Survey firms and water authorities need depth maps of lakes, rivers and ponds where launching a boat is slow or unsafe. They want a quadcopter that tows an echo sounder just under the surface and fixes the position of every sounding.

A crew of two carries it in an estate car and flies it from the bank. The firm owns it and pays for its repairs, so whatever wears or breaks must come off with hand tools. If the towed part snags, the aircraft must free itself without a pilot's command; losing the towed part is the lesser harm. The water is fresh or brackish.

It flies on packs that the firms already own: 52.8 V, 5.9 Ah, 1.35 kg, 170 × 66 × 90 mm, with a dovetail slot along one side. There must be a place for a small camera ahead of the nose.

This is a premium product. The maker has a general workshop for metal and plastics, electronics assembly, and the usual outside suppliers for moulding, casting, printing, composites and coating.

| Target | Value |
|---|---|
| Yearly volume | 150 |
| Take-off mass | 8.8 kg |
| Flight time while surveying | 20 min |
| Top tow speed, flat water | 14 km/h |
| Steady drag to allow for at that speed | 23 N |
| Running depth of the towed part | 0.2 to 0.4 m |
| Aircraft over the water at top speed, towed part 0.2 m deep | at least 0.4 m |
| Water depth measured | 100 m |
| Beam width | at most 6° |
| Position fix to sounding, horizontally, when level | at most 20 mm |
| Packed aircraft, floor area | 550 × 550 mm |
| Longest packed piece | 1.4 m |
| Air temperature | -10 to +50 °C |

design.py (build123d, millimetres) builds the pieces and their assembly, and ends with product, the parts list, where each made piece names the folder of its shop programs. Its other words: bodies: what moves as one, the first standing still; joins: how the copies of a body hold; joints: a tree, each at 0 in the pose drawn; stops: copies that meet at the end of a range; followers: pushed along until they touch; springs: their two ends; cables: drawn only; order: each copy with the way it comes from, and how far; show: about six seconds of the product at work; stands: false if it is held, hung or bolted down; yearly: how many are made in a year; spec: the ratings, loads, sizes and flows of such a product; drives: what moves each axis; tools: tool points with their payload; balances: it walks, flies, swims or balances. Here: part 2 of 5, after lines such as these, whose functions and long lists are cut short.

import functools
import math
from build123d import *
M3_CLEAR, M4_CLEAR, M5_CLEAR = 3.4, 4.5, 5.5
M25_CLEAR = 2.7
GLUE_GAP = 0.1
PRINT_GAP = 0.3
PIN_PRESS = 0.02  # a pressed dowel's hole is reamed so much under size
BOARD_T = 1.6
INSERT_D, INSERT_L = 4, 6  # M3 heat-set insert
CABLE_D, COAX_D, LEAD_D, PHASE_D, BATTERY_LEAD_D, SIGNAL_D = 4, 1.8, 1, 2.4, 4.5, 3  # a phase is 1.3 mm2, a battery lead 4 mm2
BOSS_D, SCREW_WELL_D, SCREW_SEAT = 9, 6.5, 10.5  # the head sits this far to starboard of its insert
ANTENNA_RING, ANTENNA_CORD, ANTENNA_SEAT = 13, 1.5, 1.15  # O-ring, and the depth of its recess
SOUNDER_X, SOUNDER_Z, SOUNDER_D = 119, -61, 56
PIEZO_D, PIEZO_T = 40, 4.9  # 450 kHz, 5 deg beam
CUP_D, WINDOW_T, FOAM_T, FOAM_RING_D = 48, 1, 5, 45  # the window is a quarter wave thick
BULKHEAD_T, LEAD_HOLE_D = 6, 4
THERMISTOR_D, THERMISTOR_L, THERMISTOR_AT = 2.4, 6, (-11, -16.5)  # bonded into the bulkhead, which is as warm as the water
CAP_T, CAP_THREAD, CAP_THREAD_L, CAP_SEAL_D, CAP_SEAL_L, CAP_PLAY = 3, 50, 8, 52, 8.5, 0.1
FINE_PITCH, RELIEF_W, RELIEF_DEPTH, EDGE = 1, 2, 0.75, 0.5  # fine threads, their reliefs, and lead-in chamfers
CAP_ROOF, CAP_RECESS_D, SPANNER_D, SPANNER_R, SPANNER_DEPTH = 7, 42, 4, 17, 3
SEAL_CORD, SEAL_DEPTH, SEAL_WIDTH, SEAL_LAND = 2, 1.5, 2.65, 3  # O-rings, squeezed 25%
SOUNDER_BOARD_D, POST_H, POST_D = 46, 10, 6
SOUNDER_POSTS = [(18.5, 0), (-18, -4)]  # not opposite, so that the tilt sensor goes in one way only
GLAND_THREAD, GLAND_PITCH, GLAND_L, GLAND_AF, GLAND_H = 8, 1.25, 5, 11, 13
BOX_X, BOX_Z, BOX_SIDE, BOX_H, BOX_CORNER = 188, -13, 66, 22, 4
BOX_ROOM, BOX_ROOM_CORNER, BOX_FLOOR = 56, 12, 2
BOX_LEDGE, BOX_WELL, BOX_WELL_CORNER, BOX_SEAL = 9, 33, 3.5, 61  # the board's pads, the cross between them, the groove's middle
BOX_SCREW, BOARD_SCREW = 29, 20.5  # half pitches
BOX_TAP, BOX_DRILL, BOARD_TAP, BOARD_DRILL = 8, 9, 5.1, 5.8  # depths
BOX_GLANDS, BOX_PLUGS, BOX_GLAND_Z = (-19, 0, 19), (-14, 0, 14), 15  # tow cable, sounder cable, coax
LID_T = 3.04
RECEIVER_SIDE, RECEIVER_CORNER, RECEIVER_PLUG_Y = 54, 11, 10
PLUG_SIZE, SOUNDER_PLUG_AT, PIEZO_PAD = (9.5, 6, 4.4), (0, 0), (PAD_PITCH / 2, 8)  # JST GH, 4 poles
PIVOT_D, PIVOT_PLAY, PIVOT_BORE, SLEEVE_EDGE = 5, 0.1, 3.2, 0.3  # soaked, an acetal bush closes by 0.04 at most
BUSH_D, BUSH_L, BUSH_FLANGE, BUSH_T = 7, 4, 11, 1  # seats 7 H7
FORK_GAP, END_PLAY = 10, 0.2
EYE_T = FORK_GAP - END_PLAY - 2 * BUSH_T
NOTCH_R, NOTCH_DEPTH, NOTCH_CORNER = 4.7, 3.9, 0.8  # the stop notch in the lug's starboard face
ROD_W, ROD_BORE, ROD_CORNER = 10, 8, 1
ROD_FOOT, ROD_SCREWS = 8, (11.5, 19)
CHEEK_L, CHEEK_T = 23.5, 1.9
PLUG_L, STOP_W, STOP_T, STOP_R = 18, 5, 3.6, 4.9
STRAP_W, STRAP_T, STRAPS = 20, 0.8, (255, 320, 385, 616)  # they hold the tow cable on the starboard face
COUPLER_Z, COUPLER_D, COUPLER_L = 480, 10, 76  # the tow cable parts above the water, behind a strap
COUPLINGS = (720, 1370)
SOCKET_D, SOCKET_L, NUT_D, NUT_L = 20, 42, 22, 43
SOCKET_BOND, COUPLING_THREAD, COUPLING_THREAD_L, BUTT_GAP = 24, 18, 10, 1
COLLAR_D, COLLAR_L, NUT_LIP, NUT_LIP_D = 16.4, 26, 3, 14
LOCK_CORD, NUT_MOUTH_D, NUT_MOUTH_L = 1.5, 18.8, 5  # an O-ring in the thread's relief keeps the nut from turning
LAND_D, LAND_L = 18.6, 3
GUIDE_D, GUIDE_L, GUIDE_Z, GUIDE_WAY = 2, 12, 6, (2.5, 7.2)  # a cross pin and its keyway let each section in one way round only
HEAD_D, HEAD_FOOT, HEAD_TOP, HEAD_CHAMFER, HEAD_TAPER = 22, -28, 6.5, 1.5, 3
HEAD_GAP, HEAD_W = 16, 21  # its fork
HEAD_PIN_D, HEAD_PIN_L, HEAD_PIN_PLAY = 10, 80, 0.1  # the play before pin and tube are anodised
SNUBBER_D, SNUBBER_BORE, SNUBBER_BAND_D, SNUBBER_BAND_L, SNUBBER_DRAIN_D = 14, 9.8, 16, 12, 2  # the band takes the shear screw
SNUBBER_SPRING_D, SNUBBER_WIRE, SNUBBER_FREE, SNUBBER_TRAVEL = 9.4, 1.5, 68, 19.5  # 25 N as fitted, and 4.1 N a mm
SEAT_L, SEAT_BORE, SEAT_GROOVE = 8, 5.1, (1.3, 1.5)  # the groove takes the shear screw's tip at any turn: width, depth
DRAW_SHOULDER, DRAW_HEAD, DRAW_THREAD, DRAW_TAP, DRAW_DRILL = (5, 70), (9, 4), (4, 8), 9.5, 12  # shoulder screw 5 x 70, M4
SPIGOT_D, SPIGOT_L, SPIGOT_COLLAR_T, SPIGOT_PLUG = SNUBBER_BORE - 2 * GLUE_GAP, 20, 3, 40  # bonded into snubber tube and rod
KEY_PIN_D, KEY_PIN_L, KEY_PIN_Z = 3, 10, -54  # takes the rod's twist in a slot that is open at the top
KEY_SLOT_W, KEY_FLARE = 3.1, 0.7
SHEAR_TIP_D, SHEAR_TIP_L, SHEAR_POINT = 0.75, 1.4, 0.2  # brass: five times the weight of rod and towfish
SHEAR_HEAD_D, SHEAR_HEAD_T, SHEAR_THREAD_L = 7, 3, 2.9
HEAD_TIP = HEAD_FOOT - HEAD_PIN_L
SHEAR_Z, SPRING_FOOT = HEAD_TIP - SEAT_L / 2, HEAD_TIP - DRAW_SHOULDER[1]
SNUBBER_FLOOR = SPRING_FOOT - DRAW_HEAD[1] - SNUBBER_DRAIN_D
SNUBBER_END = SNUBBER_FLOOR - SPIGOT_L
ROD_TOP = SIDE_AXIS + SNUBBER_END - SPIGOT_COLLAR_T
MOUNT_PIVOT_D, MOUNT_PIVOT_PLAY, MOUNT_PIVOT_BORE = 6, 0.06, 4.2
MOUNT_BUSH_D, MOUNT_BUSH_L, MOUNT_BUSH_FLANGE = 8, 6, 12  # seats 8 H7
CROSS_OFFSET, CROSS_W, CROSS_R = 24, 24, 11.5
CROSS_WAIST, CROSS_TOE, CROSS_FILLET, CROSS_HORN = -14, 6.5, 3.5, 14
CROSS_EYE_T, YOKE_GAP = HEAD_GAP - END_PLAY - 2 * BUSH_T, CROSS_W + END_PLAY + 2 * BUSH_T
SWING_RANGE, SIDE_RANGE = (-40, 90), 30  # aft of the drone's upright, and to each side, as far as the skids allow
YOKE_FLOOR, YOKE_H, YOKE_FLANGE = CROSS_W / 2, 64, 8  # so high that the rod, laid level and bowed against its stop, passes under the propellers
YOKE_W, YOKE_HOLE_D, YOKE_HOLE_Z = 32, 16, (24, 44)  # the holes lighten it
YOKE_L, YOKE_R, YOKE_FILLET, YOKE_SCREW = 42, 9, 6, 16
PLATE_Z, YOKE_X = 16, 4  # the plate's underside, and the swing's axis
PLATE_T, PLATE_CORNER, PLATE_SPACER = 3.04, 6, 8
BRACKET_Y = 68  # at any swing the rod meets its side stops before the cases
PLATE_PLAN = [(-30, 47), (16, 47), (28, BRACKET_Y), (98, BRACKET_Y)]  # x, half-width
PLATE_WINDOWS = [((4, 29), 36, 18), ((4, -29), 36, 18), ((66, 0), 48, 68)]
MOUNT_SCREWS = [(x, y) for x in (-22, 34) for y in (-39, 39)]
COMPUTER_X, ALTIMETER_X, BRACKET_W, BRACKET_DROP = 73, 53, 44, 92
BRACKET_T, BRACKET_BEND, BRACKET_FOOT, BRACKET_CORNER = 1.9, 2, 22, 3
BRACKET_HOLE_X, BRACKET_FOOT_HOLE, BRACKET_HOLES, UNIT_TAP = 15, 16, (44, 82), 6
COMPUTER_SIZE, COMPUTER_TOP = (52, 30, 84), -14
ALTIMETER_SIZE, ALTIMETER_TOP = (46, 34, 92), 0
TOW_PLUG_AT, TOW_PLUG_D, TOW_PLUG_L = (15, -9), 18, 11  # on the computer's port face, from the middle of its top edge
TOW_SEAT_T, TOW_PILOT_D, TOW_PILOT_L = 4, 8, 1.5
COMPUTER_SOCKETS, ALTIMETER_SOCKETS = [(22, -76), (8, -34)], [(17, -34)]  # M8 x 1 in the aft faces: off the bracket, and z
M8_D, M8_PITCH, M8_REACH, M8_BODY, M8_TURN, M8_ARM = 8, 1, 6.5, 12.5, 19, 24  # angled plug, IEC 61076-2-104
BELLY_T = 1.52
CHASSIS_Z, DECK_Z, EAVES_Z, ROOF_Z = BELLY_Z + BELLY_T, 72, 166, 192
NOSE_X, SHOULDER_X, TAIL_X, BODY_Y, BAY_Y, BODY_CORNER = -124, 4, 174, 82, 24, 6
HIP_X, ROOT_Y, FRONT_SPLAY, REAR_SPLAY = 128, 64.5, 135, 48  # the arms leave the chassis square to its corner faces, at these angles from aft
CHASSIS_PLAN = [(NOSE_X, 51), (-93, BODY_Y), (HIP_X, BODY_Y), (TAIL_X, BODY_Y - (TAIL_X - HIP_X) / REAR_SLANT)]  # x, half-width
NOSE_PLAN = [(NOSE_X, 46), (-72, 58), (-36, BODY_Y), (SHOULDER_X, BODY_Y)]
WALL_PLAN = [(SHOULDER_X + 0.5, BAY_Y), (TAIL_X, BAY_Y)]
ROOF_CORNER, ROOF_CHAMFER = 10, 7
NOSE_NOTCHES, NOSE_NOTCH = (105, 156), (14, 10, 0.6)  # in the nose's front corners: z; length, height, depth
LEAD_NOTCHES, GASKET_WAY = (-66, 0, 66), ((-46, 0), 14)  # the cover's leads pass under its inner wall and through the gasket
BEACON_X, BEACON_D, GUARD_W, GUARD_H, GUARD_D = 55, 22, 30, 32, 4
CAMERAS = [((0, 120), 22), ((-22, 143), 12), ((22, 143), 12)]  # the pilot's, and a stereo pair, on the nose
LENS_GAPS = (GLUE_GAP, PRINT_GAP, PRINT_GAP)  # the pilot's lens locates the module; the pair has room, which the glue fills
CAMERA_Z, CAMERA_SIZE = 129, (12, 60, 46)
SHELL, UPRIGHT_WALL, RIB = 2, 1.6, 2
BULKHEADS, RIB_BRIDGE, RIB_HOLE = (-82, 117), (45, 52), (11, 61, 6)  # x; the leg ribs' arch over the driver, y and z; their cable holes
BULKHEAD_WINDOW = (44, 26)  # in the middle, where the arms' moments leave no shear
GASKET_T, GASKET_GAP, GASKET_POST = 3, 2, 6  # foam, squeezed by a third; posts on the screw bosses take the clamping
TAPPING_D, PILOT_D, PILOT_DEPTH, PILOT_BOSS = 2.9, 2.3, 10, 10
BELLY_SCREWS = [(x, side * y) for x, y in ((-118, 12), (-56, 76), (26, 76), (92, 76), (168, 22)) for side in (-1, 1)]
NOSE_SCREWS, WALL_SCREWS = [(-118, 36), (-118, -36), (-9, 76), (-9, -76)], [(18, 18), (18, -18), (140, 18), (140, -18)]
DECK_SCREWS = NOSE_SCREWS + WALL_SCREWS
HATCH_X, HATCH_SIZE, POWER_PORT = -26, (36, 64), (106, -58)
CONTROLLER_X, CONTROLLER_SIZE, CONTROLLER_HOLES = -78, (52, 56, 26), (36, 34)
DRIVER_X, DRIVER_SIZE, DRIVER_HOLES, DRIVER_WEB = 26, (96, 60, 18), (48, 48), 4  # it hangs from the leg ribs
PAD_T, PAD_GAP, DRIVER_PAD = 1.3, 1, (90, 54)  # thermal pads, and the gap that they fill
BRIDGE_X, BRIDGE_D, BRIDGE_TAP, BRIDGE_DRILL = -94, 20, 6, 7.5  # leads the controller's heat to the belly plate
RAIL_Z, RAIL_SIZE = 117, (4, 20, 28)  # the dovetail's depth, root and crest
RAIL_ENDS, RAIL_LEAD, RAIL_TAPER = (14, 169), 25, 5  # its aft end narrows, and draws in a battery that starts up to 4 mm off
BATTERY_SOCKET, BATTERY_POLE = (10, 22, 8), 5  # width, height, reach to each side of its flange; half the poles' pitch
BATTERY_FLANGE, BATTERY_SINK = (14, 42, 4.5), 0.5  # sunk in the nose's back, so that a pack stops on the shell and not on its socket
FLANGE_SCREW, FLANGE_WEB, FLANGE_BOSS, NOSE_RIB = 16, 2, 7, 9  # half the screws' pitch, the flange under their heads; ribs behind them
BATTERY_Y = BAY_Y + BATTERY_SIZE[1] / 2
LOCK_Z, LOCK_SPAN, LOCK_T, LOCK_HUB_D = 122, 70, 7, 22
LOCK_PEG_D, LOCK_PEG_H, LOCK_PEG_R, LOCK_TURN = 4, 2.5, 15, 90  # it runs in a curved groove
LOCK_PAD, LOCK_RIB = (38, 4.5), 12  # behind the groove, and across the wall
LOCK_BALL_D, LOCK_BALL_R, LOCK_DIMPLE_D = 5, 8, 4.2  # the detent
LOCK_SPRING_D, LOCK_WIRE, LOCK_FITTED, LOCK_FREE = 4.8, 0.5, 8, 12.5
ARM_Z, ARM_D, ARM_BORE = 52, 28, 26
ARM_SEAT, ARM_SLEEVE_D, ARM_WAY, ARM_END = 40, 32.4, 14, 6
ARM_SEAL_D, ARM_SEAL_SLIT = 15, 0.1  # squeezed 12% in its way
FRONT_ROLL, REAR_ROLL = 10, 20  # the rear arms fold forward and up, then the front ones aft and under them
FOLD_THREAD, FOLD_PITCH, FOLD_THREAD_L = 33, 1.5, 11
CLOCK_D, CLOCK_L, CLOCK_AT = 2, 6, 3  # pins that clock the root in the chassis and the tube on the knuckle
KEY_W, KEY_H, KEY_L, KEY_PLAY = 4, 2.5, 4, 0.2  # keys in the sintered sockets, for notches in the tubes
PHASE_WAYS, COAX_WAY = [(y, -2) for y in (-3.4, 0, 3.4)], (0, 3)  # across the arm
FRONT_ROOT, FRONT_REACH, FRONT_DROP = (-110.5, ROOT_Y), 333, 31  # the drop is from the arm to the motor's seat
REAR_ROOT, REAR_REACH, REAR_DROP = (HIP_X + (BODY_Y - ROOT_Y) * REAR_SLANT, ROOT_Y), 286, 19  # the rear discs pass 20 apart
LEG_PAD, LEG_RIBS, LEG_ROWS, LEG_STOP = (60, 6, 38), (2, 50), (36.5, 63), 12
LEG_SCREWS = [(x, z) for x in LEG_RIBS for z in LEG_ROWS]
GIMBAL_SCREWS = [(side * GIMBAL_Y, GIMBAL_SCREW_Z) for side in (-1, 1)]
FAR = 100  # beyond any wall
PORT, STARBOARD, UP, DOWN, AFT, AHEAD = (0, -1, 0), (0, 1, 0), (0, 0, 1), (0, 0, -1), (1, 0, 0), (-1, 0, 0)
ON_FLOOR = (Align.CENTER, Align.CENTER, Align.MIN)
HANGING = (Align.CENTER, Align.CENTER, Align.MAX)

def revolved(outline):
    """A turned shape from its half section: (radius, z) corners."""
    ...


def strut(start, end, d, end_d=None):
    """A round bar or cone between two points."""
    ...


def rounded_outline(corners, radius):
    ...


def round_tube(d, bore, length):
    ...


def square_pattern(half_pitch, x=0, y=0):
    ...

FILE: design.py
def make_sounder_cap():
    """z = 0 lies on the housing's rim."""
    outside, land, groove, thread = SOUNDER_D / 2, (CAP_SEAL_D - CAP_PLAY) / 2, CAP_SEAL_D / 2 - SEAL_DEPTH, CAP_THREAD / 2
    shoulder, end, roof = -CAP_SEAL_L + EDGE, -CAP_SEAL_L - CAP_THREAD_L, CAP_T - CAP_ROOF
    with BuildPart() as cap:
        add(revolved([(GLAND_THREAD / 2, CAP_T), (outside - EDGE, CAP_T), (outside, CAP_T - EDGE), (outside, 0), (land, 0), (land, -SEAL_LAND), (groove, -SEAL_LAND),
                      (groove, -SEAL_LAND - SEAL_WIDTH), (land, -SEAL_LAND - SEAL_WIDTH), (land, shoulder), (thread - RELIEF_DEPTH, shoulder),
                      (thread - RELIEF_DEPTH, shoulder - RELIEF_W), (thread, shoulder - RELIEF_W), (thread, end + RELIEF_DEPTH), (thread - RELIEF_DEPTH, end),
                      (CAP_RECESS_D / 2, end), (CAP_RECESS_D / 2, roof), (GLAND_THREAD / 2, roof)]))
        with Locations((0, SPANNER_R, CAP_T), (0, -SPANNER_R, CAP_T)):
            add(drilled(SPANNER_D, SPANNER_DEPTH), mode=Mode.SUBTRACT)
    return cap.part


def drilled(d, depth, thread=None, thread_depth=0):
    """A blind hole down from z = 0 with the drill's point, tapped where a thread is given."""
    point = d / 2 / math.tan(math.radians(59))
    mouth = [(thread / 2, 0), (thread / 2, -thread_depth), (d / 2, -thread_depth)] if thread else [(d / 2, 0)]
    return revolved([(0, 0), *mouth, (d / 2, -depth), (0, -depth - point)])


def disc(d, thickness):
    with BuildPart() as blank:
        Cylinder(d / 2, thickness, align=ON_FLOOR)
    return blank.part


def make_piezo_disc():
    return disc(PIEZO_D, PIEZO_T)


def make_thermistor():
    return disc(THERMISTOR_D, THERMISTOR_L)


def make_acoustic_window():
    """Poured over the disc; its skirt runs up the housing's wall and seals there."""
    cup, ring, top = CUP_D / 2, FOAM_RING_D / 2, WINDOW_T + FOAM_T
    return revolved([(0, 0), (cup, 0), (cup, top), (ring, top), (ring, WINDOW_T), (0, WINDOW_T)])


def make_foam_ring():
    return round_tube(FOAM_RING_D, PIEZO_D, FOAM_T)


def make_foam_backing():
    return round_tube(CUP_D, LEAD_HOLE_D + 1, FOAM_T)


def make_sounder_board():
    with BuildPart() as board:
        Cylinder(SOUNDER_BOARD_D / 2, BOARD_T, align=ON_FLOOR)
        with Locations(*SOUNDER_POSTS):
            Hole(PIVOT_BORE / 2)
    return board.part


def make_board_spacer():
    return round_tube(POST_D, PIVOT_BORE, POST_H)


def make_board_plug():
    """A keyed socket with its latched plug; the wires leave at +y."""
    with BuildPart() as plug:
        Box(*PLUG_SIZE, align=ON_FLOOR)
        with Locations((0, 0, PLUG_SIZE[2])):
            Box(3.5, PLUG_SIZE[1] - 2, 0.8, align=ON_FLOOR)
    return plug.part


def gland(cable):
    """z = 0 lies on the wall, the thread points to -z."""
    with BuildPart() as fitting:
        Cylinder(GLAND_THREAD / 2, GLAND_L, align=HANGING)
        Cylinder(GLAND_AF / 2 - 1, GLAND_H, align=ON_FLOOR)
        for z, height in ((0, 3), (5, 5.5)):
            with BuildSketch(Plane.XY.offset(z)):
                RegularPolygon(GLAND_AF / 2, 6, major_radius=False)
            extrude(amount=height)
        fillet(fitting.edges().sort_by(Axis.Z)[-1], 2)
        Hole(cable / 2 + 0.1)
    return fitting.part


def make_cable_gland():
    return gland(CABLE_D)


def make_coax_gland():
    return gland(COAX_D)


def o_ring(bore, cord):
    with BuildPart() as ring:
        Torus((bore + cord) / 2, cord / 2)
    return ring.part


def make_cap_seal():
    """Stretched 2% on its groove."""
    return o_ring(CAP_SEAL_D - 2 * SEAL_DEPTH, SEAL_CORD)


def make_antenna_seal():
    return o_ring(ANTENNA_RING, ANTENNA_CORD)


# ================================================================ dry box
def box_ring(side):
    """A square with the same corner centres as the box's room."""
    with BuildSketch() as ring:
        RectangleRounded(side, side, BOX_ROOM_CORNER + (side - BOX_ROOM) / 2)
    return ring.sketch


def box_well():
    with BuildSketch() as well:
        Rectangle(BOX_ROOM, BOX_WELL)
        Rectangle(BOX_WELL, BOX_ROOM)
        fillet(well.vertices(), BOX_WELL_CORNER)
    return well.sketch


def make_dry_box():
    with BuildPart() as box:
        with BuildSketch():
            RectangleRounded(BOX_SIDE, BOX_SIDE, BOX_CORNER)
        extrude(amount=BOX_H)
        extrude(Plane.XY.offset(BOX_LEDGE) * box_ring(BOX_ROOM), amount=BOX_H, mode=Mode.SUBTRACT)
        extrude(Plane.XY.offset(BOX_FLOOR) * box_well(), amount=BOX_LEDGE, mode=Mode.SUBTRACT)
        with BuildSketch(Plane.XY.offset(BOX_H)):
            add(box_ring(BOX_SEAL + SEAL_WIDTH))
            add(box_ring(BOX_SEAL - SEAL_WIDTH), mode=Mode.SUBTRACT)
        extrude(amount=-SEAL_DEPTH, mode=Mode.SUBTRACT)
        for face in (Plane.XY.offset(BOX_H), Plane.XY.reverse()):
            with Locations(*[face.location * Pos(*at) for at in square_pattern(BOX_SCREW)]):
                add(drilled(2.5, BOX_DRILL, 3, BOX_TAP), mode=Mode.SUBTRACT)
        with Locations(*[(x, y, BOX_LEDGE) for x, y in square_pattern(BOARD_SCREW)]):
            add(drilled(2.05, BOARD_DRILL, 2.5, BOARD_TAP), mode=Mode.SUBTRACT)
        for x in BOX_GLANDS:
            add(strut((x, 0, BOX_GLAND_Z), (x, BOX_SIDE, BOX_GLAND_Z), GLAND_THREAD), mode=Mode.SUBTRACT)
    return box.part


def make_box_lid():
    with BuildPart() as lid:
        with BuildSketch():
            RectangleRounded(BOX_SIDE, BOX_SIDE, BOX_CORNER)
            with Locations(*square_pattern(BOX_SCREW)):
                Circle(M3_CLEAR / 2, mode=Mode.SUBTRACT)
        extrude(amount=LID_T)
    return lid.part


def make_lid_seal():
    """An O-ring as it lies in the box's groove."""
    path = box_ring(BOX_SEAL).wire()
    with BuildPart() as seal:
        with BuildSketch(Plane(path @ 0, z_dir=path % 0)):
            Circle(SEAL_CORD / 2)
        sweep(path=path)
    return seal.part


def make_receiver_board():
    with BuildPart() as board:
        with BuildSketch():
            RectangleRounded(RECEIVER_SIDE, RECEIVER_SIDE, RECEIVER_CORNER)
            with Locations(*square_pattern(BOARD_SCREW)):
                Circle(M25_CLEAR / 2, mode=Mode.SUBTRACT)
        extrude(amount=BOARD_T)
    return board.part


# ================================================================ hinges and rod
def hinge_sleeve(d, bore, length):
    """Clamped in a fork by its screw."""
    with BuildPart() as sleeve:
        Cylinder(d / 2, length)
        chamfer(sleeve.edges().filter_by(GeomType.CIRCLE), SLEEVE_EDGE)
        Hole(bore / 2)
    return sleeve.part


def make_pivot_sleeve():
    return hinge_sleeve(PIVOT_D - PIVOT_PLAY, PIVOT_BORE, FORK_GAP)


def make_side_sleeve():
    return hinge_sleeve(MOUNT_PIVOT_D - MOUNT_PIVOT_PLAY, MOUNT_PIVOT_BORE, HEAD_GAP)


def make_swing_sleeve():
    return hinge_sleeve(MOUNT_PIVOT_D - MOUNT_PIVOT_PLAY, MOUNT_PIVOT_BORE, YOKE_GAP)


def flanged_bush(bore, d, length, flange):
    """z = 0 is the flange's underside."""
    return revolved([(bore / 2, BUSH_T - length), (d / 2 - 0.3, BUSH_T - length), (d / 2, BUSH_T - length + EDGE), (d / 2, 0),
                     (flange / 2, 0), (flange / 2, BUSH_T), (bore / 2 + 0.3, BUSH_T), (bore / 2, BUSH_T - 0.3)])


def make_bush():
    return flanged_bush(PIVOT_D, BUSH_D, BUSH_L, BUSH_FLANGE)


def make_mount_bush():
    return flanged_bush(MOUNT_PIVOT_D, MOUNT_BUSH_D, MOUNT_BUSH_L, MOUNT_BUSH_FLANGE)


def make_rod_cheek():
    with BuildPart() as cheek:
        with BuildSketch():
            Circle(ROD_W / 2)
            Rectangle(ROD_W, CHEEK_L, align=(Align.CENTER, Align.MIN))
            with Locations(*[(0, z) for z in (0, *ROD_SCREWS)]):
                Circle(PIVOT_BORE / 2, mode=Mode.SUBTRACT)
        extrude(amount=CHEEK_T)
    return cheek.part


PLUG_W = ROD_BORE - 2 * GLUE_GAP
STOP_Y = EYE_T / 2 - NOTCH_DEPTH / 2


def make_rod_plug():
    """Fills the tube under the cross screws, and carries the hinge's stop."""
    with BuildPart() as plug:
        with Locations((0, 0, ROD_FOOT)):
            Box(PLUG_W, PLUG_W, PLUG_L, align=ON_FLOOR)
        with Locations((0, STOP_Y, STOP_R)):
            Box(STOP_W, STOP_T, ROD_FOOT - STOP_R, align=ON_FLOOR)
        with Locations(Plane.XZ):
            with Locations(*[(0, z) for z in ROD_SCREWS]):
                Hole(PIVOT_BORE / 2)
    return plug.part


ROD_JOINTS = [start + SOCKET_BOND for start in COUPLINGS]
ROD_SPANS = list(zip([ROD_FOOT] + [z + BUTT_GAP for z in ROD_JOINTS], ROD_JOINTS + [ROD_TOP]))


def rod_section(span, holes=()):
    """A length of square carbon tube, with cross holes; one that plugs into a coupling is drilled for its guide pin."""
    with BuildPart() as tube:
        with BuildSketch(Plane.XY.offset(span[0])):
            RectangleRounded(ROD_W, ROD_W, ROD_CORNER)
            Rectangle(ROD_BORE, ROD_BORE, mode=Mode.SUBTRACT)
        extrude(amount=span[1] - span[0])
        for z in holes:
            add(strut((0, -ROD_W, z), (0, ROD_W, z), PIVOT_BORE), mode=Mode.SUBTRACT)
        if span[0] > ROD_FOOT:
            with Locations(Plane.YZ.shift_origin((0, 0, span[0] + GUIDE_Z))):
                Hole(GUIDE_D / 2)
    return tube.part


def make_lower_rod():
    return rod_section(ROD_SPANS[0], ROD_SCREWS)


def make_middle_rod():
    return rod_section(ROD_SPANS[1])


def make_upper_rod():
    return rod_section(ROD_SPANS[2])


def wound_strap(bundle):
    with BuildPart() as band:
        with BuildSketch():
            add(bundle)
            offset(amount=STRAP_T)
            add(bundle, mode=Mode.SUBTRACT)
        extrude(amount=STRAP_W / 2, both=True)
    return band.part


def strap(d):
    """Wound round the rod, and round what lies on its starboard face."""
    half = ROD_W / 2
    side = [(half, -half), (half, half), (d / 2 - EDGE, half + d)]
    with BuildSketch() as bundle:
        Polygon(*side, *[(-x, y) for x, y in side[::-1]], align=None)
        fillet(bundle.vertices().group_by(Axis.Y)[0], ROD_CORNER)
        fillet(bundle.vertices().group_by(Axis.Y)[-1], 0.4 * d)
    return wound_strap(bundle.sketch)


def make_cable_strap():
    return strap(CABLE_D)


def make_coupler_strap():
    return strap(COUPLER_D)


def make_snubber_strap():
    """Wound round the snubber tube and the cable."""
    tube, cable = SNUBBER_D / 2, CABLE_D / 2
    square = Vector(1, 0).rotate(Axis.Z, math.degrees(math.asin((tube - cable) / (tube + cable))))  # to the strap's straight run
    side = [square * tube, square * cable + Vector(0, tube + cable)]
    with BuildSketch() as bundle:
        Circle(tube)
        with Locations((0, tube + cable)):
            Circle(cable)
        Polygon(*[(v.X, v.Y) for v in side], *[(-v.X, v.Y) for v in side[::-1]], align=None)
    return wound_strap(bundle.sketch)


def make_cable_coupler():
    """An M8 plug and socket, screwed together."""
    half = [(COUPLER_D / 2, 0), (COUPLER_D / 2, 0.3 * COUPLER_L), (CABLE_D / 2 + 1, COUPLER_L / 2), (0, COUPLER_L / 2)]
    return revolved([*half[1:], *[(r, -z) for r, z in half[:0:-1]]])


SQUARE_BORE = ROD_W + 2 * GLUE_GAP


def square_bored(outline):
    """A turned piece, broached for the rod."""
    with BuildPart() as piece:
        add(revolved(outline))
        with BuildSketch():
            RectangleRounded(SQUARE_BORE, SQUARE_BORE, ROD_CORNER)
        extrude(amount=FAR, mode=Mode.SUBTRACT)
    return piece.part


SOCKET_GROOVE = SOCKET_L - COUPLING_THREAD_L - RELIEF_W


def make_coupling_socket():
    outside, thread, groove = SOCKET_D / 2, COUPLING_THREAD / 2, SOCKET_GROOVE
    mouth = SQUARE_BORE / 2 + EDGE
    with BuildPart() as socket:
        add(square_bored([(0, mouth), (mouth, 0), (outside - 1, 0), (outside, 1), (outside, groove - LAND_L), (LAND_D / 2, groove - LAND_L), (LAND_D / 2, groove),
                          (thread - RELIEF_DEPTH, groove), (thread - RELIEF_DEPTH, groove + RELIEF_W), (thread, groove + RELIEF_W), (thread, SOCKET_L - RELIEF_DEPTH),
                          (thread - RELIEF_DEPTH, SOCKET_L), (mouth, SOCKET_L), (0, SOCKET_L - mouth)]))
        Box(GUIDE_WAY[1], GUIDE_WAY[0], SOCKET_L, align=(Align.MIN, Align.CENTER, Align.MIN), mode=Mode.SUBTRACT)
    return socket.part


def make_coupling_ring():
    return o_ring(COUPLING_THREAD - 2 * RELIEF_DEPTH, LOCK_CORD)


def make_coupling_collar():
    outside, mouth = COLLAR_D / 2, SQUARE_BORE / 2 + EDGE
    return square_bored([(0, 0), (outside, 0), (outside, COLLAR_L - SLEEVE_EDGE), (outside - SLEEVE_EDGE, COLLAR_L), (mouth, COLLAR_L), (0, COLLAR_L - mouth)])


NUT_BORE, NUT_THREAD_L = COUPLING_THREAD - FINE_PITCH, NUT_MOUTH_L + COUPLING_THREAD_L + 1


def make_coupling_nut():
    """Knurled, for the hand."""
    outside, thread, mouth = NUT_D / 2, COUPLING_THREAD / 2, NUT_MOUTH_D / 2
    return revolved([(thread, NUT_MOUTH_L), (mouth, NUT_MOUTH_L), (mouth, 2 * EDGE), (mouth + EDGE, 0), (outside - EDGE, 0),
                     (outside, EDGE), (outside, NUT_L - 1), (outside - 1, NUT_L), (NUT_LIP_D / 2, NUT_L),
                     (NUT_LIP_D / 2, NUT_L - NUT_LIP), (NUT_BORE / 2, NUT_L - NUT_LIP), (NUT_BORE / 2, NUT_THREAD_L), (thread, NUT_THREAD_L)])


SPIGOT_TOP = SPIGOT_COLLAR_T + SPIGOT_L


def make_rod_spigot():
    """z = 0 lies on the upper rod's end."""
    pin, collar = SPIGOT_D / 2, SNUBBER_D / 2
    with BuildPart() as spigot:
        add(revolved([(0, 0), (collar, 0), (collar, SPIGOT_COLLAR_T), (pin, SPIGOT_COLLAR_T), (pin, SPIGOT_TOP - EDGE), (pin - EDGE, SPIGOT_TOP), (0, SPIGOT_TOP)]))
        Box(PLUG_W, PLUG_W, SPIGOT_PLUG, align=HANGING)
    return spigot.part


# The cross block's square toe meets the fork's floor at each end of the side swing.
FORK_FLOOR = -(CROSS_W / 2 * math.sin(math.radians(SIDE_RANGE)) + CROSS_TOE * math.cos(math.radians(SIDE_RANGE)))
HEAD_PIN = HEAD_PIN_D - HEAD_PIN_PLAY
HEAD_PROFILE = [(HEAD_PIN - 2 * EDGE, HEAD_TIP), (HEAD_PIN, HEAD_TIP + EDGE), (HEAD_PIN, HEAD_FOOT), (HEAD_D - 2 * HEAD_TAPER, HEAD_FOOT),
                (HEAD_D, HEAD_FOOT + HEAD_TAPER), (HEAD_D, HEAD_TOP - HEAD_CHAMFER), (HEAD_D - 2 * HEAD_CHAMFER, HEAD_TOP)]  # diameter, z


def make_rod_head():
    with BuildPart() as head:
        add(revolved([(0, HEAD_TIP), *[(d / 2, z) for d, z in HEAD_PROFILE], (0, HEAD_TOP)]))
        with Locations(Plane((0, 0, HEAD_TIP), z_dir=DOWN)):
            add(drilled(3.3, DRAW_DRILL, DRAW_THREAD[0], DRAW_TAP), mode=Mode.SUBTRACT)
        with Locations((0, 0, FORK_FLOOR)):
            Box(HEAD_GAP, FAR, FAR, align=ON_FLOOR, mode=Mode.SUBTRACT)
            with GridLocations(HEAD_W + HEAD_D, 0, 2, 1):
                Box(HEAD_D, FAR, FAR, align=ON_FLOOR, mode=Mode.SUBTRACT)
        with Locations(Plane.YZ):
            Hole(MOUNT_PIVOT_BORE / 2)
            with Locations((0, KEY_PIN_Z)):
                Hole((KEY_PIN_D - PIN_PRESS) / 2)
    return head.part


SNUBBER_REAMED, KEY_SLOT_END, SNUBBER_DRAIN = HEAD_TIP - SEAT_L - EDGE, KEY_PIN_Z - 1, SNUBBER_FLOOR + SNUBBER_DRAIN_D / 2
BAND_TOP, BAND_FOOT = SHEAR_Z + SNUBBER_BAND_L / 2, SHEAR_Z - SNUBBER_BAND_L / 2

def make_snubber_tube():
    """The rod's upper end, in the head's coordinates. The key slot faces ahead; shear screw and drain face aft."""
    outside, band, guide, bore = SNUBBER_D / 2, SNUBBER_BAND_D / 2, HEAD_PIN_D / 2, SNUBBER_BORE / 2
    with BuildPart() as tube:
        add(revolved([(guide + EDGE, HEAD_FOOT), (outside, HEAD_FOOT), (outside, BAND_TOP + 1), (band, BAND_TOP), (band, BAND_FOOT), (outside, BAND_FOOT - 1),
                      (outside, SNUBBER_END), (bore + EDGE, SNUBBER_END), (bore, SNUBBER_END + EDGE), (bore, SNUBBER_REAMED), (guide, SNUBBER_REAMED), (guide, HEAD_FOOT - EDGE)]))
        for z, d in ((SHEAR_Z, 3), (SNUBBER_DRAIN, SNUBBER_DRAIN_D)):
            add(strut((0, 0, z), (SNUBBER_BAND_D, 0, z), d), mode=Mode.SUBTRACT)
        with BuildSketch(Plane.YZ):
            side = [(KEY_SLOT_W / 2 + KEY_FLARE, HEAD_FOOT), (KEY_SLOT_W / 2, HEAD_FOOT - KEY_FLARE), (KEY_SLOT_W / 2, KEY_SLOT_END)]
            Polygon(*side[::-1], *[(-y, z) for y, z in side], align=None)
            with Locations((0, KEY_SLOT_END)):
                Circle(KEY_SLOT_W / 2)
        extrude(amount=-SNUBBER_D, mode=Mode.SUBTRACT)
    return tube.part


def make_snubber_seat():
    """Slides on the draw screw, between the head's pin and the spring; z = 0 is the middle of its groove."""
    outside, end, (width, depth) = HEAD_PIN / 2, SEAT_L / 2, SEAT_GROOVE
    half = [(outside - depth, width / 2), (outside, width / 2), (outside, end - SLEEVE_EDGE), (outside - SLEEVE_EDGE, end), (SEAT_BORE / 2, end)]
    return revolved([*half, *[(r, -z) for r, z in half[::-1]]])


SNUBBER_FITTED = DRAW_SHOULDER[1] - SEAT_L


def make_snubber_spring():
    return round_tube(SNUBBER_SPRING_D, SNUBBER_SPRING_D - 2 * SNUBBER_WIRE, SNUBBER_FITTED)


def make_draw_screw():
    return shoulder_screw(DRAW_SHOULDER, DRAW_HEAD, DRAW_THREAD)


SHEAR_RELIEF_W, SHEAR_RELIEF_D = 0.9, 2.3


def make_shear_screw():
    """The weak link: z = 0 is the underside of its head."""
    head, tip = SHEAR_HEAD_D / 2, -SHEAR_THREAD_L - SHEAR_TIP_L
    return revolved([(0, SHEAR_HEAD_T), (head, SHEAR_HEAD_T), (head, 0), (SHEAR_RELIEF_D / 2, 0), (SHEAR_RELIEF_D / 2, -SHEAR_RELIEF_W), (3 / 2, -SHEAR_RELIEF_W),
                     (3 / 2, 0.35 - SHEAR_THREAD_L), (SHEAR_RELIEF_D / 2, -SHEAR_THREAD_L), (SHEAR_TIP_D / 2, -SHEAR_THREAD_L),
                     (SHEAR_TIP_D / 2, tip + SHEAR_POINT), (SHEAR_TIP_D / 2 - SHEAR_POINT, tip), (0, tip)])


# ================================================================ mount
def cross_outline():
    """Its horn meets the yoke's floor at the forward end of the swing, its aft face at the other."""
    half, tongue, toe = CROSS_W / 2, CROSS_EYE_T / 2, -CROSS_OFFSET - CROSS_TOE
    ahead = math.radians(-SWING_RANGE[0])
    horn = (-CROSS_HORN, (YOKE_FLOOR - CROSS_HORN * math.sin(ahead)) / math.cos(ahead))
    crown = (-CROSS_R * math.sin(ahead), CROSS_R * math.cos(ahead))
    with BuildSketch() as outline:
        with BuildLine():
            Polyline(crown, horn, (-half, -half / 2), (-half, CROSS_WAIST), (-tongue, CROSS_WAIST), (-tongue, toe), (tongue, toe), (tongue, CROSS_WAIST),
                     (half, CROSS_WAIST), (half, -half / 2), (CROSS_R, 0))
            ThreePointArc((CROSS_R, 0), (0, CROSS_R), crown)
        make_face()
        fillet(outline.vertices().filter_by(lambda v: abs(v.Y - CROSS_WAIST) < 0.1 and abs(v.X) < half - 1), CROSS_FILLET)
    return outline.sketch


def make_cross_block():
    with BuildPart() as block:
        extrude(Plane.XZ * cross_outline(), amount=CROSS_W / 2, both=True)
        with Locations(Plane.XZ, Plane.YZ.shift_origin((0, 0, -CROSS_OFFSET))):
            Hole(MOUNT_BUSH_D / 2)
    return block.part


def yoke_outline():
    column = YOKE_H - YOKE_FLANGE
    with BuildSketch() as outline:
        Circle(YOKE_R)
        Rectangle(2 * YOKE_R, column, align=(Align.CENTER, Align.MIN))
        with Locations((0, column)):
            Rectangle(YOKE_L, YOKE_FLANGE, align=(Align.CENTER, Align.MIN))
        fillet(outline.vertices().filter_by(lambda v: abs(v.Y - column) < 0.1 and abs(v.X) < YOKE_R + 1), YOKE_FILLET)
    return outline.sketch


def make_yoke():
    with BuildPart() as yoke:
        extrude(Plane.XZ * yoke_outline(), amount=YOKE_W / 2, both=True)
        with Locations((0, 0, YOKE_FLOOR)):
            Box(FAR, YOKE_GAP, FAR, align=HANGING, mode=Mode.SUBTRACT)
        with Locations(Plane.XZ):
            Hole(MOUNT_PIVOT_BORE / 2)
        with Locations(*[Plane.YZ.shift_origin((0, 0, z)) for z in YOKE_HOLE_Z]):
            Hole(YOKE_HOLE_D / 2)
        with GridLocations(2 * YOKE_SCREW, 0, 2, 1):
            Hole(4 / 2)
    return yoke.part


YOKE_SCREWS = [(YOKE_X + way * YOKE_SCREW, 0) for way in (-1, 1)]
BRACKET_PLACES = [(COMPUTER_X, -1), (ALTIMETER_X, 1)]  # x, side
BRACKET_SCREWS = [(x + way * BRACKET_HOLE_X, side * (BRACKET_Y - BRACKET_FOOT_HOLE)) for x, side in BRACKET_PLACES for way in (-1, 1)]
UNIT_HOLES = [(way * BRACKET_HOLE_X, -drop) for drop in BRACKET_HOLES for way in (-1, 1)]


def plan(half_outline, inset=0, corner=BODY_CORNER):
    """A symmetric outline from the (x, half-width) corners of one side."""
    with BuildSketch() as outline:
        add(rounded_outline([(x, -y) for x, y in half_outline] + half_outline[::-1], corner))
        if inset:
            offset(amount=-inset)
    return outline.sketch


def make_mount_plate():
    with BuildPart() as plate:
        with BuildSketch():
            add(plan(PLATE_PLAN, corner=PLATE_CORNER))
            for middle, length, width in PLATE_WINDOWS:
                with Locations(middle):
                    RectangleRounded(length, width, PLATE_CORNER, mode=Mode.SUBTRACT)
            with Locations(*MOUNT_SCREWS, *BRACKET_SCREWS):
                Circle(M3_CLEAR / 2, mode=Mode.SUBTRACT)
            with Locations(*YOKE_SCREWS):
                Circle(M4_CLEAR / 2, mode=Mode.SUBTRACT)
        extrude(amount=PLATE_T)
    return plate.part


def make_mount_spacer():
    return round_tube(POST_D, PIVOT_BORE, PLATE_SPACER)


def make_bracket():
    """The origin is the outer corner of the bend; the foot runs to +y, the leg down."""
    with BuildPart() as bracket:
        with BuildSketch(Plane.YZ):
            Polygon((0, 0), (0, -BRACKET_DROP), (BRACKET_T, -BRACKET_DROP), (BRACKET_T, -BRACKET_T), (BRACKET_FOOT, -BRACKET_T), (BRACKET_FOOT, 0), align=None)
        extrude(amount=BRACKET_W / 2, both=True)
        for (y, z), radius in (((0, 0), BRACKET_BEND + BRACKET_T), ((BRACKET_T, -BRACKET_T), BRACKET_BEND)):
            fillet(bracket.edges().filter_by(Axis.X).sort_by_distance((0, y, z))[0], radius)
        fillet(bracket.edges().filter_by(Axis.Y).group_by(Axis.Z)[0] + bracket.edges().filter_by(Axis.Z).group_by(Axis.Y)[-1], BRACKET_CORNER)
        with Locations(*[(way * BRACKET_HOLE_X, BRACKET_FOOT_HOLE) for way in (-1, 1)]):
            Hole(M3_CLEAR / 2)
        with Locations(Plane.XZ):
            with Locations(*UNIT_HOLES):
                Hole(M3_CLEAR / 2)
    return bracket.part


def unit_sockets(size, sockets, aft):
    """The mouths of a case's M8 sockets; a plug's cable leaves upward."""
    return [Plane((aft * size[0] / 2, -off, z - PLATE_Z), (0, 0, 1), (aft, 0, 0)) for off, z in sockets]


COMPUTER_MOUTHS, ALTIMETER_MOUTHS = unit_sockets(COMPUTER_SIZE, COMPUTER_SOCKETS, 1), unit_sockets(ALTIMETER_SIZE, ALTIMETER_SOCKETS, -1)


def payload_unit(size, top, mouths):
    """A sealed case that lies on the outside of a bracket's leg, in the bracket's coordinates."""
    with BuildPart() as case:
        with Locations((0, 0, top - PLATE_Z)):
            Box(*size, align=(Align.CENTER, Align.MAX, Align.MAX))
        fillet(case.edges().filter_by(Axis.Y), 5)
        chamfer(case.edges().group_by(Axis.Y)[0], 1.5)
        with BuildSketch(Plane.XZ):
            with Locations(*UNIT_HOLES):
                Circle(3 / 2)
        extrude(amount=UNIT_TAP, mode=Mode.SUBTRACT)
        with Locations(*mouths):
            Cylinder(M8_D / 2, M8_REACH + 1, align=HANGING, mode=Mode.SUBTRACT)
    return case.part


TOW_SOCKET = Plane((TOW_PLUG_AT[0], -COMPUTER_SIZE[1], COMPUTER_TOP - PLATE_Z + TOW_PLUG_AT[1]), (-1, 0, 0), (0, -1, 0))


def make_computer():
    with BuildPart() as computer:
        add(payload_unit(COMPUTER_SIZE, COMPUTER_TOP, [*COMPUTER_MOUTHS, TOW_SOCKET]))
        with Locations((0, -COMPUTER_SIZE[1], COMPUTER_TOP - PLATE_Z - COMPUTER_SIZE[2] * 0.6)):
            with GridLocations(6, 0, 7, 1):
                Box(3, 3, COMPUTER_SIZE[2] * 0.6, mode=Mode.SUBTRACT)
    return computer.part


def make_altimeter():
    with BuildPart() as altimeter:
        add(payload_unit(ALTIMETER_SIZE, ALTIMETER_TOP, ALTIMETER_MOUTHS))
        with Locations((0, -ALTIMETER_SIZE[1] / 2, ALTIMETER_TOP - PLATE_Z - ALTIMETER_SIZE[2])):
            Cylinder(13, 2, align=HANGING)
    return altimeter.part


def make_tow_seat():
    """The fixed half of the magnetic connector: z = 0 lies on the socket's mouth."""
    rim, pilot = TOW_PLUG_D / 2, TOW_PILOT_D / 2
    return revolved([(0, -M8_REACH), (M8_D / 2, -M8_REACH), (M8_D / 2, 0), (rim, 0), (rim, TOW_SEAT_T), (pilot, TOW_SEAT_T),
                     (pilot - TOW_PILOT_L, TOW_SEAT_T - TOW_PILOT_L), (0, TOW_SEAT_T - TOW_PILOT_L)])


def make_tow_plug():
    """Held by its magnet on a shallow cone, so that a pull from any side tips it off; its cable leaves at +y."""
    with BuildPart() as plug:
        Cylinder(TOW_PLUG_D / 2, TOW_PLUG_L, align=ON_FLOOR)
        chamfer(plug.edges().sort_by(Axis.Z)[-1], 1.5)
        Cone(TOW_PILOT_D / 2 - TOW_PILOT_L, TOW_PILOT_D / 2, TOW_PILOT_L, align=HANGING)
        add(strut((0, 0, TOW_PLUG_L / 2), (0, TOW_PLUG_D, TOW_PLUG_L / 2), 9, 7))
    return plug.part


def make_unit_plug():
    """z = 0 lies on the socket's mouth; the cable leaves at +x."""
    turn = M8_TURN - M8_REACH
    with BuildPart() as plug:
        add(revolved([(0, -M8_REACH), (M8_D / 2, -M8_REACH), (M8_D / 2, 0), (M8_D / 2 + 1, 0), (M8_D / 2 + 1, 4.5), (M8_BODY / 2, 4.5),
                      (M8_BODY / 2, turn + M8_BODY / 2 - 1), (M8_BODY / 2 - 1, turn + M8_BODY / 2), (0, turn + M8_BODY / 2)]))
        add(strut((0, 0, turn), (M8_ARM, 0, turn), M8_BODY - 1))
    return plug.part


# ================================================================ carrier: body
# Each arm: its place where it leaves the chassis, with x along it, and its reach to the motor.
ARMS = {f"{end} {hand}": (Pos(root[0], side * root[1], ARM_Z) * Rot(0, 0, side * angle), reach, drop)
        for end, root, angle, reach, drop in (("front", FRONT_ROOT, FRONT_SPLAY, FRONT_REACH, FRONT_DROP), ("rear", REAR_ROOT, REAR_SPLAY, REAR_REACH, REAR_DROP))
        for hand, side in (("left", -1), ("right", 1))}
# Each fold, turned about its arm: z along its pins, y toward the side to which it folds.
ROLLS = (-FRONT_ROLL, 180 + FRONT_ROLL, 180 - REAR_ROLL, REAR_ROLL)
FOLDS = [place * Rot(roll, 0, 0) for (place, _, _), roll in zip(ARMS.values(), ROLLS)]
ARM_SEAT_D = ARM_D + 2 * GLUE_GAP
LEG_INSERTS = [((x, side * BODY_Y, z), side) for side in (-1, 1) for x, z in LEG_SCREWS]


def hole_grid(x, pitches):
    return [(x + u * pitches[0] / 2, v * pitches[1] / 2) for u in (-1, 1) for v in (-1, 1)]


def along_x(start, end, d):
    return strut((start, 0, 0), (end, 0, 0), d)


def screw_boss(gap=0):
    """For a tapping screw from z = 0; with a gap, only its post reaches through the gasket."""
    with BuildPart() as boss:
        with Locations((0, 0, gap)):
            Cylinder(PILOT_BOSS / 2, PILOT_DEPTH + SHELL - gap, align=ON_FLOOR)
        Cylinder(GASKET_POST / 2, PILOT_DEPTH, align=ON_FLOOR)
        Cylinder(PILOT_D / 2, PILOT_DEPTH, align=ON_FLOOR, mode=Mode.SUBTRACT)
    return boss.part


RIM_Z = CHASSIS_Z + GASKET_GAP
MOUNT_POST = 2 * INSERT_D
DRIVER_Z = CHASSIS_Z + PAD_GAP
DRIVER_TOP, DRIVER_SCREWS = DRIVER_Z + DRIVER_SIZE[2], hole_grid(DRIVER_X, DRIVER_HOLES)
CLOCK_TIP = FOLD_THREAD / 2 - 1


def make_chassis():
    """An upturned tub: the deck carries nose and batteries, two bulkheads tie the arms' sleeves together, and two arched ribs the legs."""
    height, inner = DECK_Z - RIM_Z, BODY_Y - SHELL / 2
    with BuildPart() as inside:
        with Locations(*[place for place, _, _ in ARMS.values()]):
            add(along_x(-ARM_SEAT - SHELL, -1, ARM_SLEEVE_D))
            add(along_x(-ARM_SEAT - ARM_END, -ARM_SEAT, ARM_WAY + 2 * SHELL))
            with Locations((-1, 0, 0)):
                Box(ARM_SEAT, RIB, DECK_Z - ARM_Z - 1, align=(Align.MAX, Align.CENTER, Align.MIN))
        with Locations(*[fold * Pos(-1, 0, 0) for fold in FOLDS]):
            Box(2 * CLOCK_AT + SHELL, CLOCK_D + 2 * SHELL, CLOCK_TIP + SHELL, align=(Align.MAX, Align.CENTER, Align.MIN))
        with Locations(*[(x, y, DRIVER_TOP) for x, y in DRIVER_SCREWS]):
            Cylinder(MOUNT_POST / 2, DECK_Z - DRIVER_TOP - 1, align=ON_FLOOR)
        for x in BULKHEADS:
            with BuildSketch(Plane((x, 0, RIM_Z + (height - 1) / 2), STARBOARD, AFT)):
                Rectangle(2 * inner, height - 1)
                SlotOverall(*BULKHEAD_WINDOW, mode=Mode.SUBTRACT)
            extrude(amount=RIB / 2, both=True)
        for x in LEG_RIBS:
            with BuildSketch(Plane.YZ.offset(x)):
                half = [RIB_BRIDGE, (inner - BOSS_D, RIM_Z), (inner, RIM_Z), (inner, DECK_Z - 1)]
                Polygon(*half, *[(-y, z) for y, z in half[::-1]], align=None)
                with Locations(*[(side * RIB_HOLE[0], RIB_HOLE[1]) for side in (-1, 1)]):
                    Circle(RIB_HOLE[2] / 2, mode=Mode.SUBTRACT)
            extrude(amount=RIB / 2, both=True)
        with Locations(*[(x, y, CHASSIS_Z) for x, y in BELLY_SCREWS]):
            add(screw_boss(GASKET_GAP))
        with Locations(*[(x, y, CHASSIS_Z) for x, y in MOUNT_SCREWS]):
            Cylinder(MOUNT_POST / 2, height, align=ON_FLOOR)
        with Locations(*[(x, y, RIM_Z) for x, y in MOUNT_SCREWS]):
            Cylinder(MOUNT_POST / 2 + SHELL, INSERT_L, align=ON_FLOOR)
        for (x, y, z), side in LEG_INSERTS:
            add(strut((x, y - side, z), (x, y - side * (INSERT_L + 4), z), BOSS_D))
        for y, z in GIMBAL_SCREWS:
            add(strut((NOSE_X + 1, y, z), (NOSE_X + PILOT_DEPTH + 1, y, z), BOSS_D))
    with BuildPart() as holes:
        with Locations(*[place for place, _, _ in ARMS.values()]):
            add(along_x(-ARM_SEAT, 1, ARM_SEAT_D))
            add(along_x(-ARM_SEAT - ARM_END, 0, ARM_WAY))
            add(along_x(-ARM_SEAT - 3 * ARM_END, -ARM_SEAT - ARM_END, ARM_SEAL_D + 1))
        with Locations(*FOLDS):
            Box(4 * CLOCK_AT, CLOCK_D + KEY_PLAY, CLOCK_TIP + PRINT_GAP, align=ON_FLOOR)
        with Locations(*[(x, y, DRIVER_TOP) for x, y in DRIVER_SCREWS]):
            Cylinder(PILOT_D / 2, PILOT_DEPTH, align=ON_FLOOR)
        for places, d, depth in ((BELLY_SCREWS, PILOT_D, PILOT_DEPTH), (MOUNT_SCREWS, INSERT_D, INSERT_L + 3)):
            with Locations(*[(x, y, CHASSIS_Z) for x, y in places]):
                Cylinder(d / 2, depth, align=ON_FLOOR)
        with BuildSketch(Plane.XY.offset(DECK_Z)):
            with Locations(*DECK_SCREWS, *hole_grid(CONTROLLER_X, CONTROLLER_HOLES)):
                Circle(M3_CLEAR / 2)
            with Locations((HATCH_X, 0)):
                RectangleRounded(*HATCH_SIZE, BODY_CORNER)
            with Locations((BRIDGE_X, 0)):
                Circle(BRIDGE_D / 2 + PRINT_GAP)
        extrude(amount=-SHELL)
        for (x, y, z), side in LEG_INSERTS:
            add(strut((x, y, z), (x, y - side * (INSERT_L + 2), z), INSERT_D))
        for y, z in GIMBAL_SCREWS:
            add(strut((NOSE_X, y, z), (NOSE_X + PILOT_DEPTH - 1, y, z), PILOT_D))
    with BuildPart() as chassis:
        extrude(Plane.XY.offset(RIM_Z) * plan(CHASSIS_PLAN, corner=3), amount=height)
        extrude(Plane.XY.offset(RIM_Z) * plan(CHASSIS_PLAN, SHELL, 3), amount=height - SHELL, mode=Mode.SUBTRACT)
        add(inside.part)
        add(holes.part, mode=Mode.SUBTRACT)
    return chassis.part


GROMMET_HOLE, GROMMET_BORE, GROMMET_D, GROMMET_LIP = 6, 4, 9, 1.5


def make_belly_plate():
    with BuildPart() as plate:
        with BuildSketch():
            add(plan(CHASSIS_PLAN, corner=3))
            with Locations(*BELLY_SCREWS, *MOUNT_SCREWS, (BRIDGE_X, 0)):
                Circle(M3_CLEAR / 2, mode=Mode.SUBTRACT)
            with Locations(POWER_PORT):
                Circle(GROMMET_HOLE / 2, mode=Mode.SUBTRACT)
        extrude(amount=BELLY_T)
    return plate.part


def make_belly_gasket():
    """Full-faced, so that it seals round each post too; the motor driver's pad and the heat bridge lie on the bare plate, which cools them."""
    with BuildPart() as gasket:
        with BuildSketch():
            add(plan(CHASSIS_PLAN, corner=3))
            for places, d in ((BELLY_SCREWS, GASKET_POST), (MOUNT_SCREWS, MOUNT_POST), ([POWER_PORT], GROMMET_D + 1), ([(BRIDGE_X, 0)], BRIDGE_D + 1)):
                with Locations(*places):
                    Circle(d / 2, mode=Mode.SUBTRACT)
            with Locations((DRIVER_X, 0)):
                RectangleRounded(DRIVER_SIZE[0] + 1, DRIVER_SIZE[1] + 1, 3, mode=Mode.SUBTRACT)
        extrude(amount=GASKET_T)
    return gasket.part


BRIDGE_H = DECK_Z - PAD_GAP - CHASSIS_Z


def make_heat_bridge():
    """Stands on the belly plate and reaches through the deck: the controller's 10 W warm it by about 30 K."""
    radius = BRIDGE_D / 2
    with BuildPart() as bridge:
        add(revolved([(0, 0), (radius, 0), (radius, BRIDGE_H - EDGE), (radius - EDGE, BRIDGE_H), (0, BRIDGE_H)]))
        with Locations(Plane.XY.reverse()):
            add(drilled(2.5, BRIDGE_DRILL, 3, BRIDGE_TAP), mode=Mode.SUBTRACT)
    return bridge.part


def make_bridge_pad():
    return disc(BRIDGE_D - 2 * EDGE, PAD_T)


def make_driver_pad():
    with BuildPart() as pad:
        Box(*DRIVER_PAD, PAD_T, align=ON_FLOOR)
    return pad.part


def make_nose_gasket():
    """Closes the nose under the top cover."""
    with BuildPart() as gasket:
        with BuildSketch():
            add(plan(NOSE_PLAN, corner=ROOF_CORNER))
            with Locations(*NOSE_SCREWS):
                Circle(GASKET_POST / 2, mode=Mode.SUBTRACT)
            with Locations(GASKET_WAY[0]):
                Circle(GASKET_WAY[1] / 2, mode=Mode.SUBTRACT)
        extrude(amount=GASKET_T)
    return gasket.part


DECK_WINDOW = (-56, 100, 68)  # round the flight controller and the hatch: middle, length, width


def make_deck_gasket():
    """Seals the nose and the battery wall on the deck, and round their screws' posts."""
    middle, length, width = DECK_WINDOW
    with BuildPart() as gasket:
        with BuildSketch():
            add(plan(NOSE_PLAN, corner=ROOF_CORNER))
            with Locations((middle, 0)):
                RectangleRounded(length, width, BODY_CORNER, mode=Mode.SUBTRACT)
            add(plan(WALL_PLAN, corner=3))
            with Locations((SHOULDER_X, 0)):
                Rectangle(2, BAY_Y)
            with Locations(*DECK_SCREWS):
                Circle(GASKET_POST / 2, mode=Mode.SUBTRACT)
        extrude(amount=GASKET_T)
    return gasket.part


def make_arm_seal():
    """Grips the wires where they enter the chassis, and shuts the arm off from it; it is slit, and goes on behind their plugs."""
    with BuildPart() as seal:
        with BuildSketch(Plane.YZ):
            Circle(ARM_SEAL_D / 2)
            for places, d in ((PHASE_WAYS, PHASE_D), ([COAX_WAY], COAX_D)):
                with Locations(*places):
                    Circle(d / 2, mode=Mode.SUBTRACT)
            with Locations(*[(y, z + math.copysign(ARM_SEAL_D / 2, z)) for y, z in (*PHASE_WAYS, COAX_WAY)]):
                Rectangle(ARM_SEAL_SLIT, ARM_SEAL_D, mode=Mode.SUBTRACT)
        extrude(amount=-ARM_END)
    return seal.part


def make_grommet():
    bore, groove, lip = GROMMET_BORE / 2, GROMMET_HOLE / 2, GROMMET_D / 2
    return revolved([(bore, -GROMMET_LIP), (lip, -GROMMET_LIP), (lip, 0), (groove, 0), (groove, BELLY_T), (lip, BELLY_T), (lip, BELLY_T + GROMMET_LIP), (bore, BELLY_T + GROMMET_LIP)])


def dovetail(gap=0, taper=0):
    """The battery rail's section in y and z, standing on y = 0."""
    depth, root, crest = RAIL_SIZE
    foot, head = root / 2 + gap - taper, crest / 2 + 2 * gap - taper
    with BuildSketch() as rail:
        Polygon((0, -foot), (depth + gap, -head), (depth + gap, head), (0, foot), align=None)
    return rail.sketch


def shell_wall(outline, corner, thickness=UPRIGHT_WALL):
    with BuildSketch() as wall:
        add(plan(outline, corner=corner))
        add(plan(outline, thickness, corner), mode=Mode.SUBTRACT)
    return wall.sketch


def upright_shell(outline, corner, screws, gap=0):
    """A wall from the deck's gasket to the cover or its gasket, with a screw boss at its foot and at its head."""
    with BuildPart() as shell:
        extrude(Plane.XY.offset(DECK_Z + GASKET_GAP) * shell_wall(outline, corner), amount=EAVES_Z - DECK_Z - GASKET_GAP - gap, dir=(0, 0, 1))
        with Locations(*[(x, y, DECK_Z) for x, y in screws]):
            add(screw_boss(GASKET_GAP))
        with Locations(*[Pos(x, y, EAVES_Z) * Rot(180, 0, 0) for x, y in screws]):
            add(screw_boss(gap))
    return shell.part


def socket_section(gap=0, size=BATTERY_SOCKET):
    """The battery connector's round-ended body, or its flange, in y and z."""
    with BuildSketch() as section:
        SlotOverall(size[1] + 2 * gap, size[0] + 2 * gap, rotation=90)
    return section.sketch


def make_battery_socket():
    """x = 0 is the back of its flange, which a pack pushes onto its seat."""
    reach, flange = BATTERY_SOCKET[2], BATTERY_FLANGE[2]
    with BuildPart() as socket:
        extrude(Plane.YZ.offset(-reach) * socket_section(), amount=2 * reach + flange, dir=AFT)
        chamfer(socket.edges().group_by(Axis.X)[-1], 1.5)
        extrude(Plane.YZ * socket_section(size=BATTERY_FLANGE), amount=flange, dir=AFT)
        with Locations(Plane.YZ.offset(flange)):
            with GridLocations(0, 2 * FLANGE_SCREW, 1, 2):
                CounterBoreHole(PIVOT_BORE / 2, POST_D / 2, flange - FLANGE_WEB)
    return socket.part


FLANGE_SEAT = SHOULDER_X - BATTERY_SINK - BATTERY_FLANGE[2]
FLANGE_SCREWS = [(side * BATTERY_Y, RAIL_Z + way * FLANGE_SCREW) for side in (-1, 1) for way in (-1, 1)]


def make_nose_shell():
    """Round the flight controller; the battery sockets are screwed into ribbed seats in its back."""
    back, seat, bays = Plane.YZ.offset(SHOULDER_X - 1), Plane.YZ.offset(FLANGE_SEAT), [(side * BATTERY_Y, RAIL_Z) for side in (-1, 1)]
    with BuildPart() as seats:
        with BuildSketch(back):
            with Locations(*bays):
                add(socket_section(PRINT_GAP + UPRIGHT_WALL, BATTERY_FLANGE))
        extrude(amount=FLANGE_SEAT - SHELL - back.origin.X)
        with BuildSketch(back):
            with Locations(*FLANGE_SCREWS):
                Circle(FLANGE_BOSS / 2)
        extrude(amount=FLANGE_SEAT - PILOT_DEPTH - SHELL - back.origin.X)
        with BuildSketch(back):
            with Locations((0, RAIL_Z)):
                with GridLocations(0, 2 * FLANGE_SCREW, 1, 2):
                    Rectangle(2 * BODY_Y, RIB)
        extrude(amount=-NOSE_RIB)
        extrude(Plane.XY.offset(DECK_Z) * plan(NOSE_PLAN, UPRIGHT_WALL / 2, ROOF_CORNER), amount=EAVES_Z, dir=UP, mode=Mode.INTERSECT)
    with BuildPart() as nose:
        add(upright_shell(NOSE_PLAN, ROOF_CORNER, NOSE_SCREWS, GASKET_GAP))
        add(seats.part)
        with BuildSketch(seat):
            with Locations(*bays):
                add(socket_section(PRINT_GAP, BATTERY_FLANGE))
        extrude(amount=FAR, mode=Mode.SUBTRACT)
        with BuildSketch(seat):
            with Locations(*bays):
                add(socket_section(PRINT_GAP))
            with Locations(*FLANGE_SCREWS):
                Circle(PILOT_D / 2)
        extrude(amount=-PILOT_DEPTH, mode=Mode.SUBTRACT)
        with BuildSketch(Plane.YZ.offset(NOSE_X)):
            for (at, d), gap in zip(CAMERAS, LENS_GAPS):
                with Locations(at):
                    Circle(d / 2 + gap)
        extrude(amount=UPRIGHT_WALL, mode=Mode.SUBTRACT)
        length, height, depth = NOSE_NOTCH
        with BuildSketch(*[Plane.XY.offset(z) for z in NOSE_NOTCHES]):
            add(shell_wall(NOSE_PLAN, ROOF_CORNER, depth))
            with Locations(*[(NOSE_X, side * NOSE_PLAN[0][1]) for side in (-1, 1)]):
                Rectangle(2 * length, length, mode=Mode.INTERSECT)
        extrude(amount=height / 2, both=True, mode=Mode.SUBTRACT)
    return nose.part


def make_nose_camera():
    """Lies behind the nose's wall, with its three lenses through it."""
    with BuildPart() as camera:
        with Locations((NOSE_X + UPRIGHT_WALL, 0, CAMERA_Z)):
            Box(*CAMERA_SIZE, align=(Align.MIN, Align.CENTER, Align.CENTER))
        fillet(camera.edges().filter_by(Axis.X), 3)
        for (y, z), d in CAMERAS:
            add(strut((NOSE_X, y, z), (NOSE_X + UPRIGHT_WALL, y, z), d))
    return camera.part


# From the wall's aft face: the detent's ball as it lies in a 90 deg dimple, its spring's seat, and how far the lock pushes it back.
LOCK_FACE = Plane((TAIL_X, 0, LOCK_Z), STARBOARD, AFT)
LOCK_BALL_Z = END_PLAY + LOCK_DIMPLE_D / 2 - LOCK_BALL_D / math.sqrt(2)
LOCK_SEAT = LOCK_BALL_Z - math.sqrt(LOCK_BALL_D ** 2 - (LOCK_SPRING_D - 2 * LOCK_WIRE) ** 2) / 2 - LOCK_FITTED
LOCK_LIFT = LOCK_BALL_Z + LOCK_BALL_D / 2 - END_PLAY


def make_battery_wall():
    """Stands between the two bays, with a dovetail rail in each; its aft end is ribbed for the lock."""
    spare = math.degrees(PRINT_GAP / LOCK_PEG_R)  # the groove is wider than the lock's peg, and stops it at both ends
    with BuildPart() as wall:
        add(upright_shell(WALL_PLAN, 3, WALL_SCREWS))
        front, aft = RAIL_ENDS
        for side in (-1, 1):
            loft([Plane((x, side * BAY_Y, RAIL_Z), (0, side, 0), (side, 0, 0)) * dovetail(taper=taper)
                  for x, taper in ((front, 0), (aft - RAIL_LEAD, 0), (aft, RAIL_TAPER))], ruled=True)
        with Locations(LOCK_FACE.offset(-1)):
            Cylinder(LOCK_PAD[0] / 2, LOCK_PAD[1] - 1, align=HANGING)
            Box(2 * BAY_Y - UPRIGHT_WALL, RIB, LOCK_RIB, align=HANGING)
            with Locations((0, 0), (0, -LOCK_BALL_R)):
                Cylinder(BOSS_D / 2, LOCK_RIB, align=HANGING)
        with Locations(LOCK_FACE):
            Cylinder(INSERT_D / 2, INSERT_L + 2, align=HANGING, mode=Mode.SUBTRACT)
            with Locations((0, -LOCK_BALL_R)):
                Cylinder((LOCK_BALL_D + PRINT_GAP) / 2, -LOCK_SEAT, align=HANGING, mode=Mode.SUBTRACT)
        with BuildSketch(LOCK_FACE):
            with BuildLine(mode=Mode.PRIVATE):
                groove = CenterArc((0, 0), LOCK_PEG_R, 90 + spare, LOCK_TURN - 2 * spare)
            SlotArc(groove, LOCK_PEG_D + 2 * PRINT_GAP)
        extrude(amount=-LOCK_PEG_H - PRINT_GAP, mode=Mode.SUBTRACT)
    return wall.part


GUARD_FEET = [(BEACON_X + way * GUARD_W / 2, 0, ROOF_Z) for way in (-1, 1)]
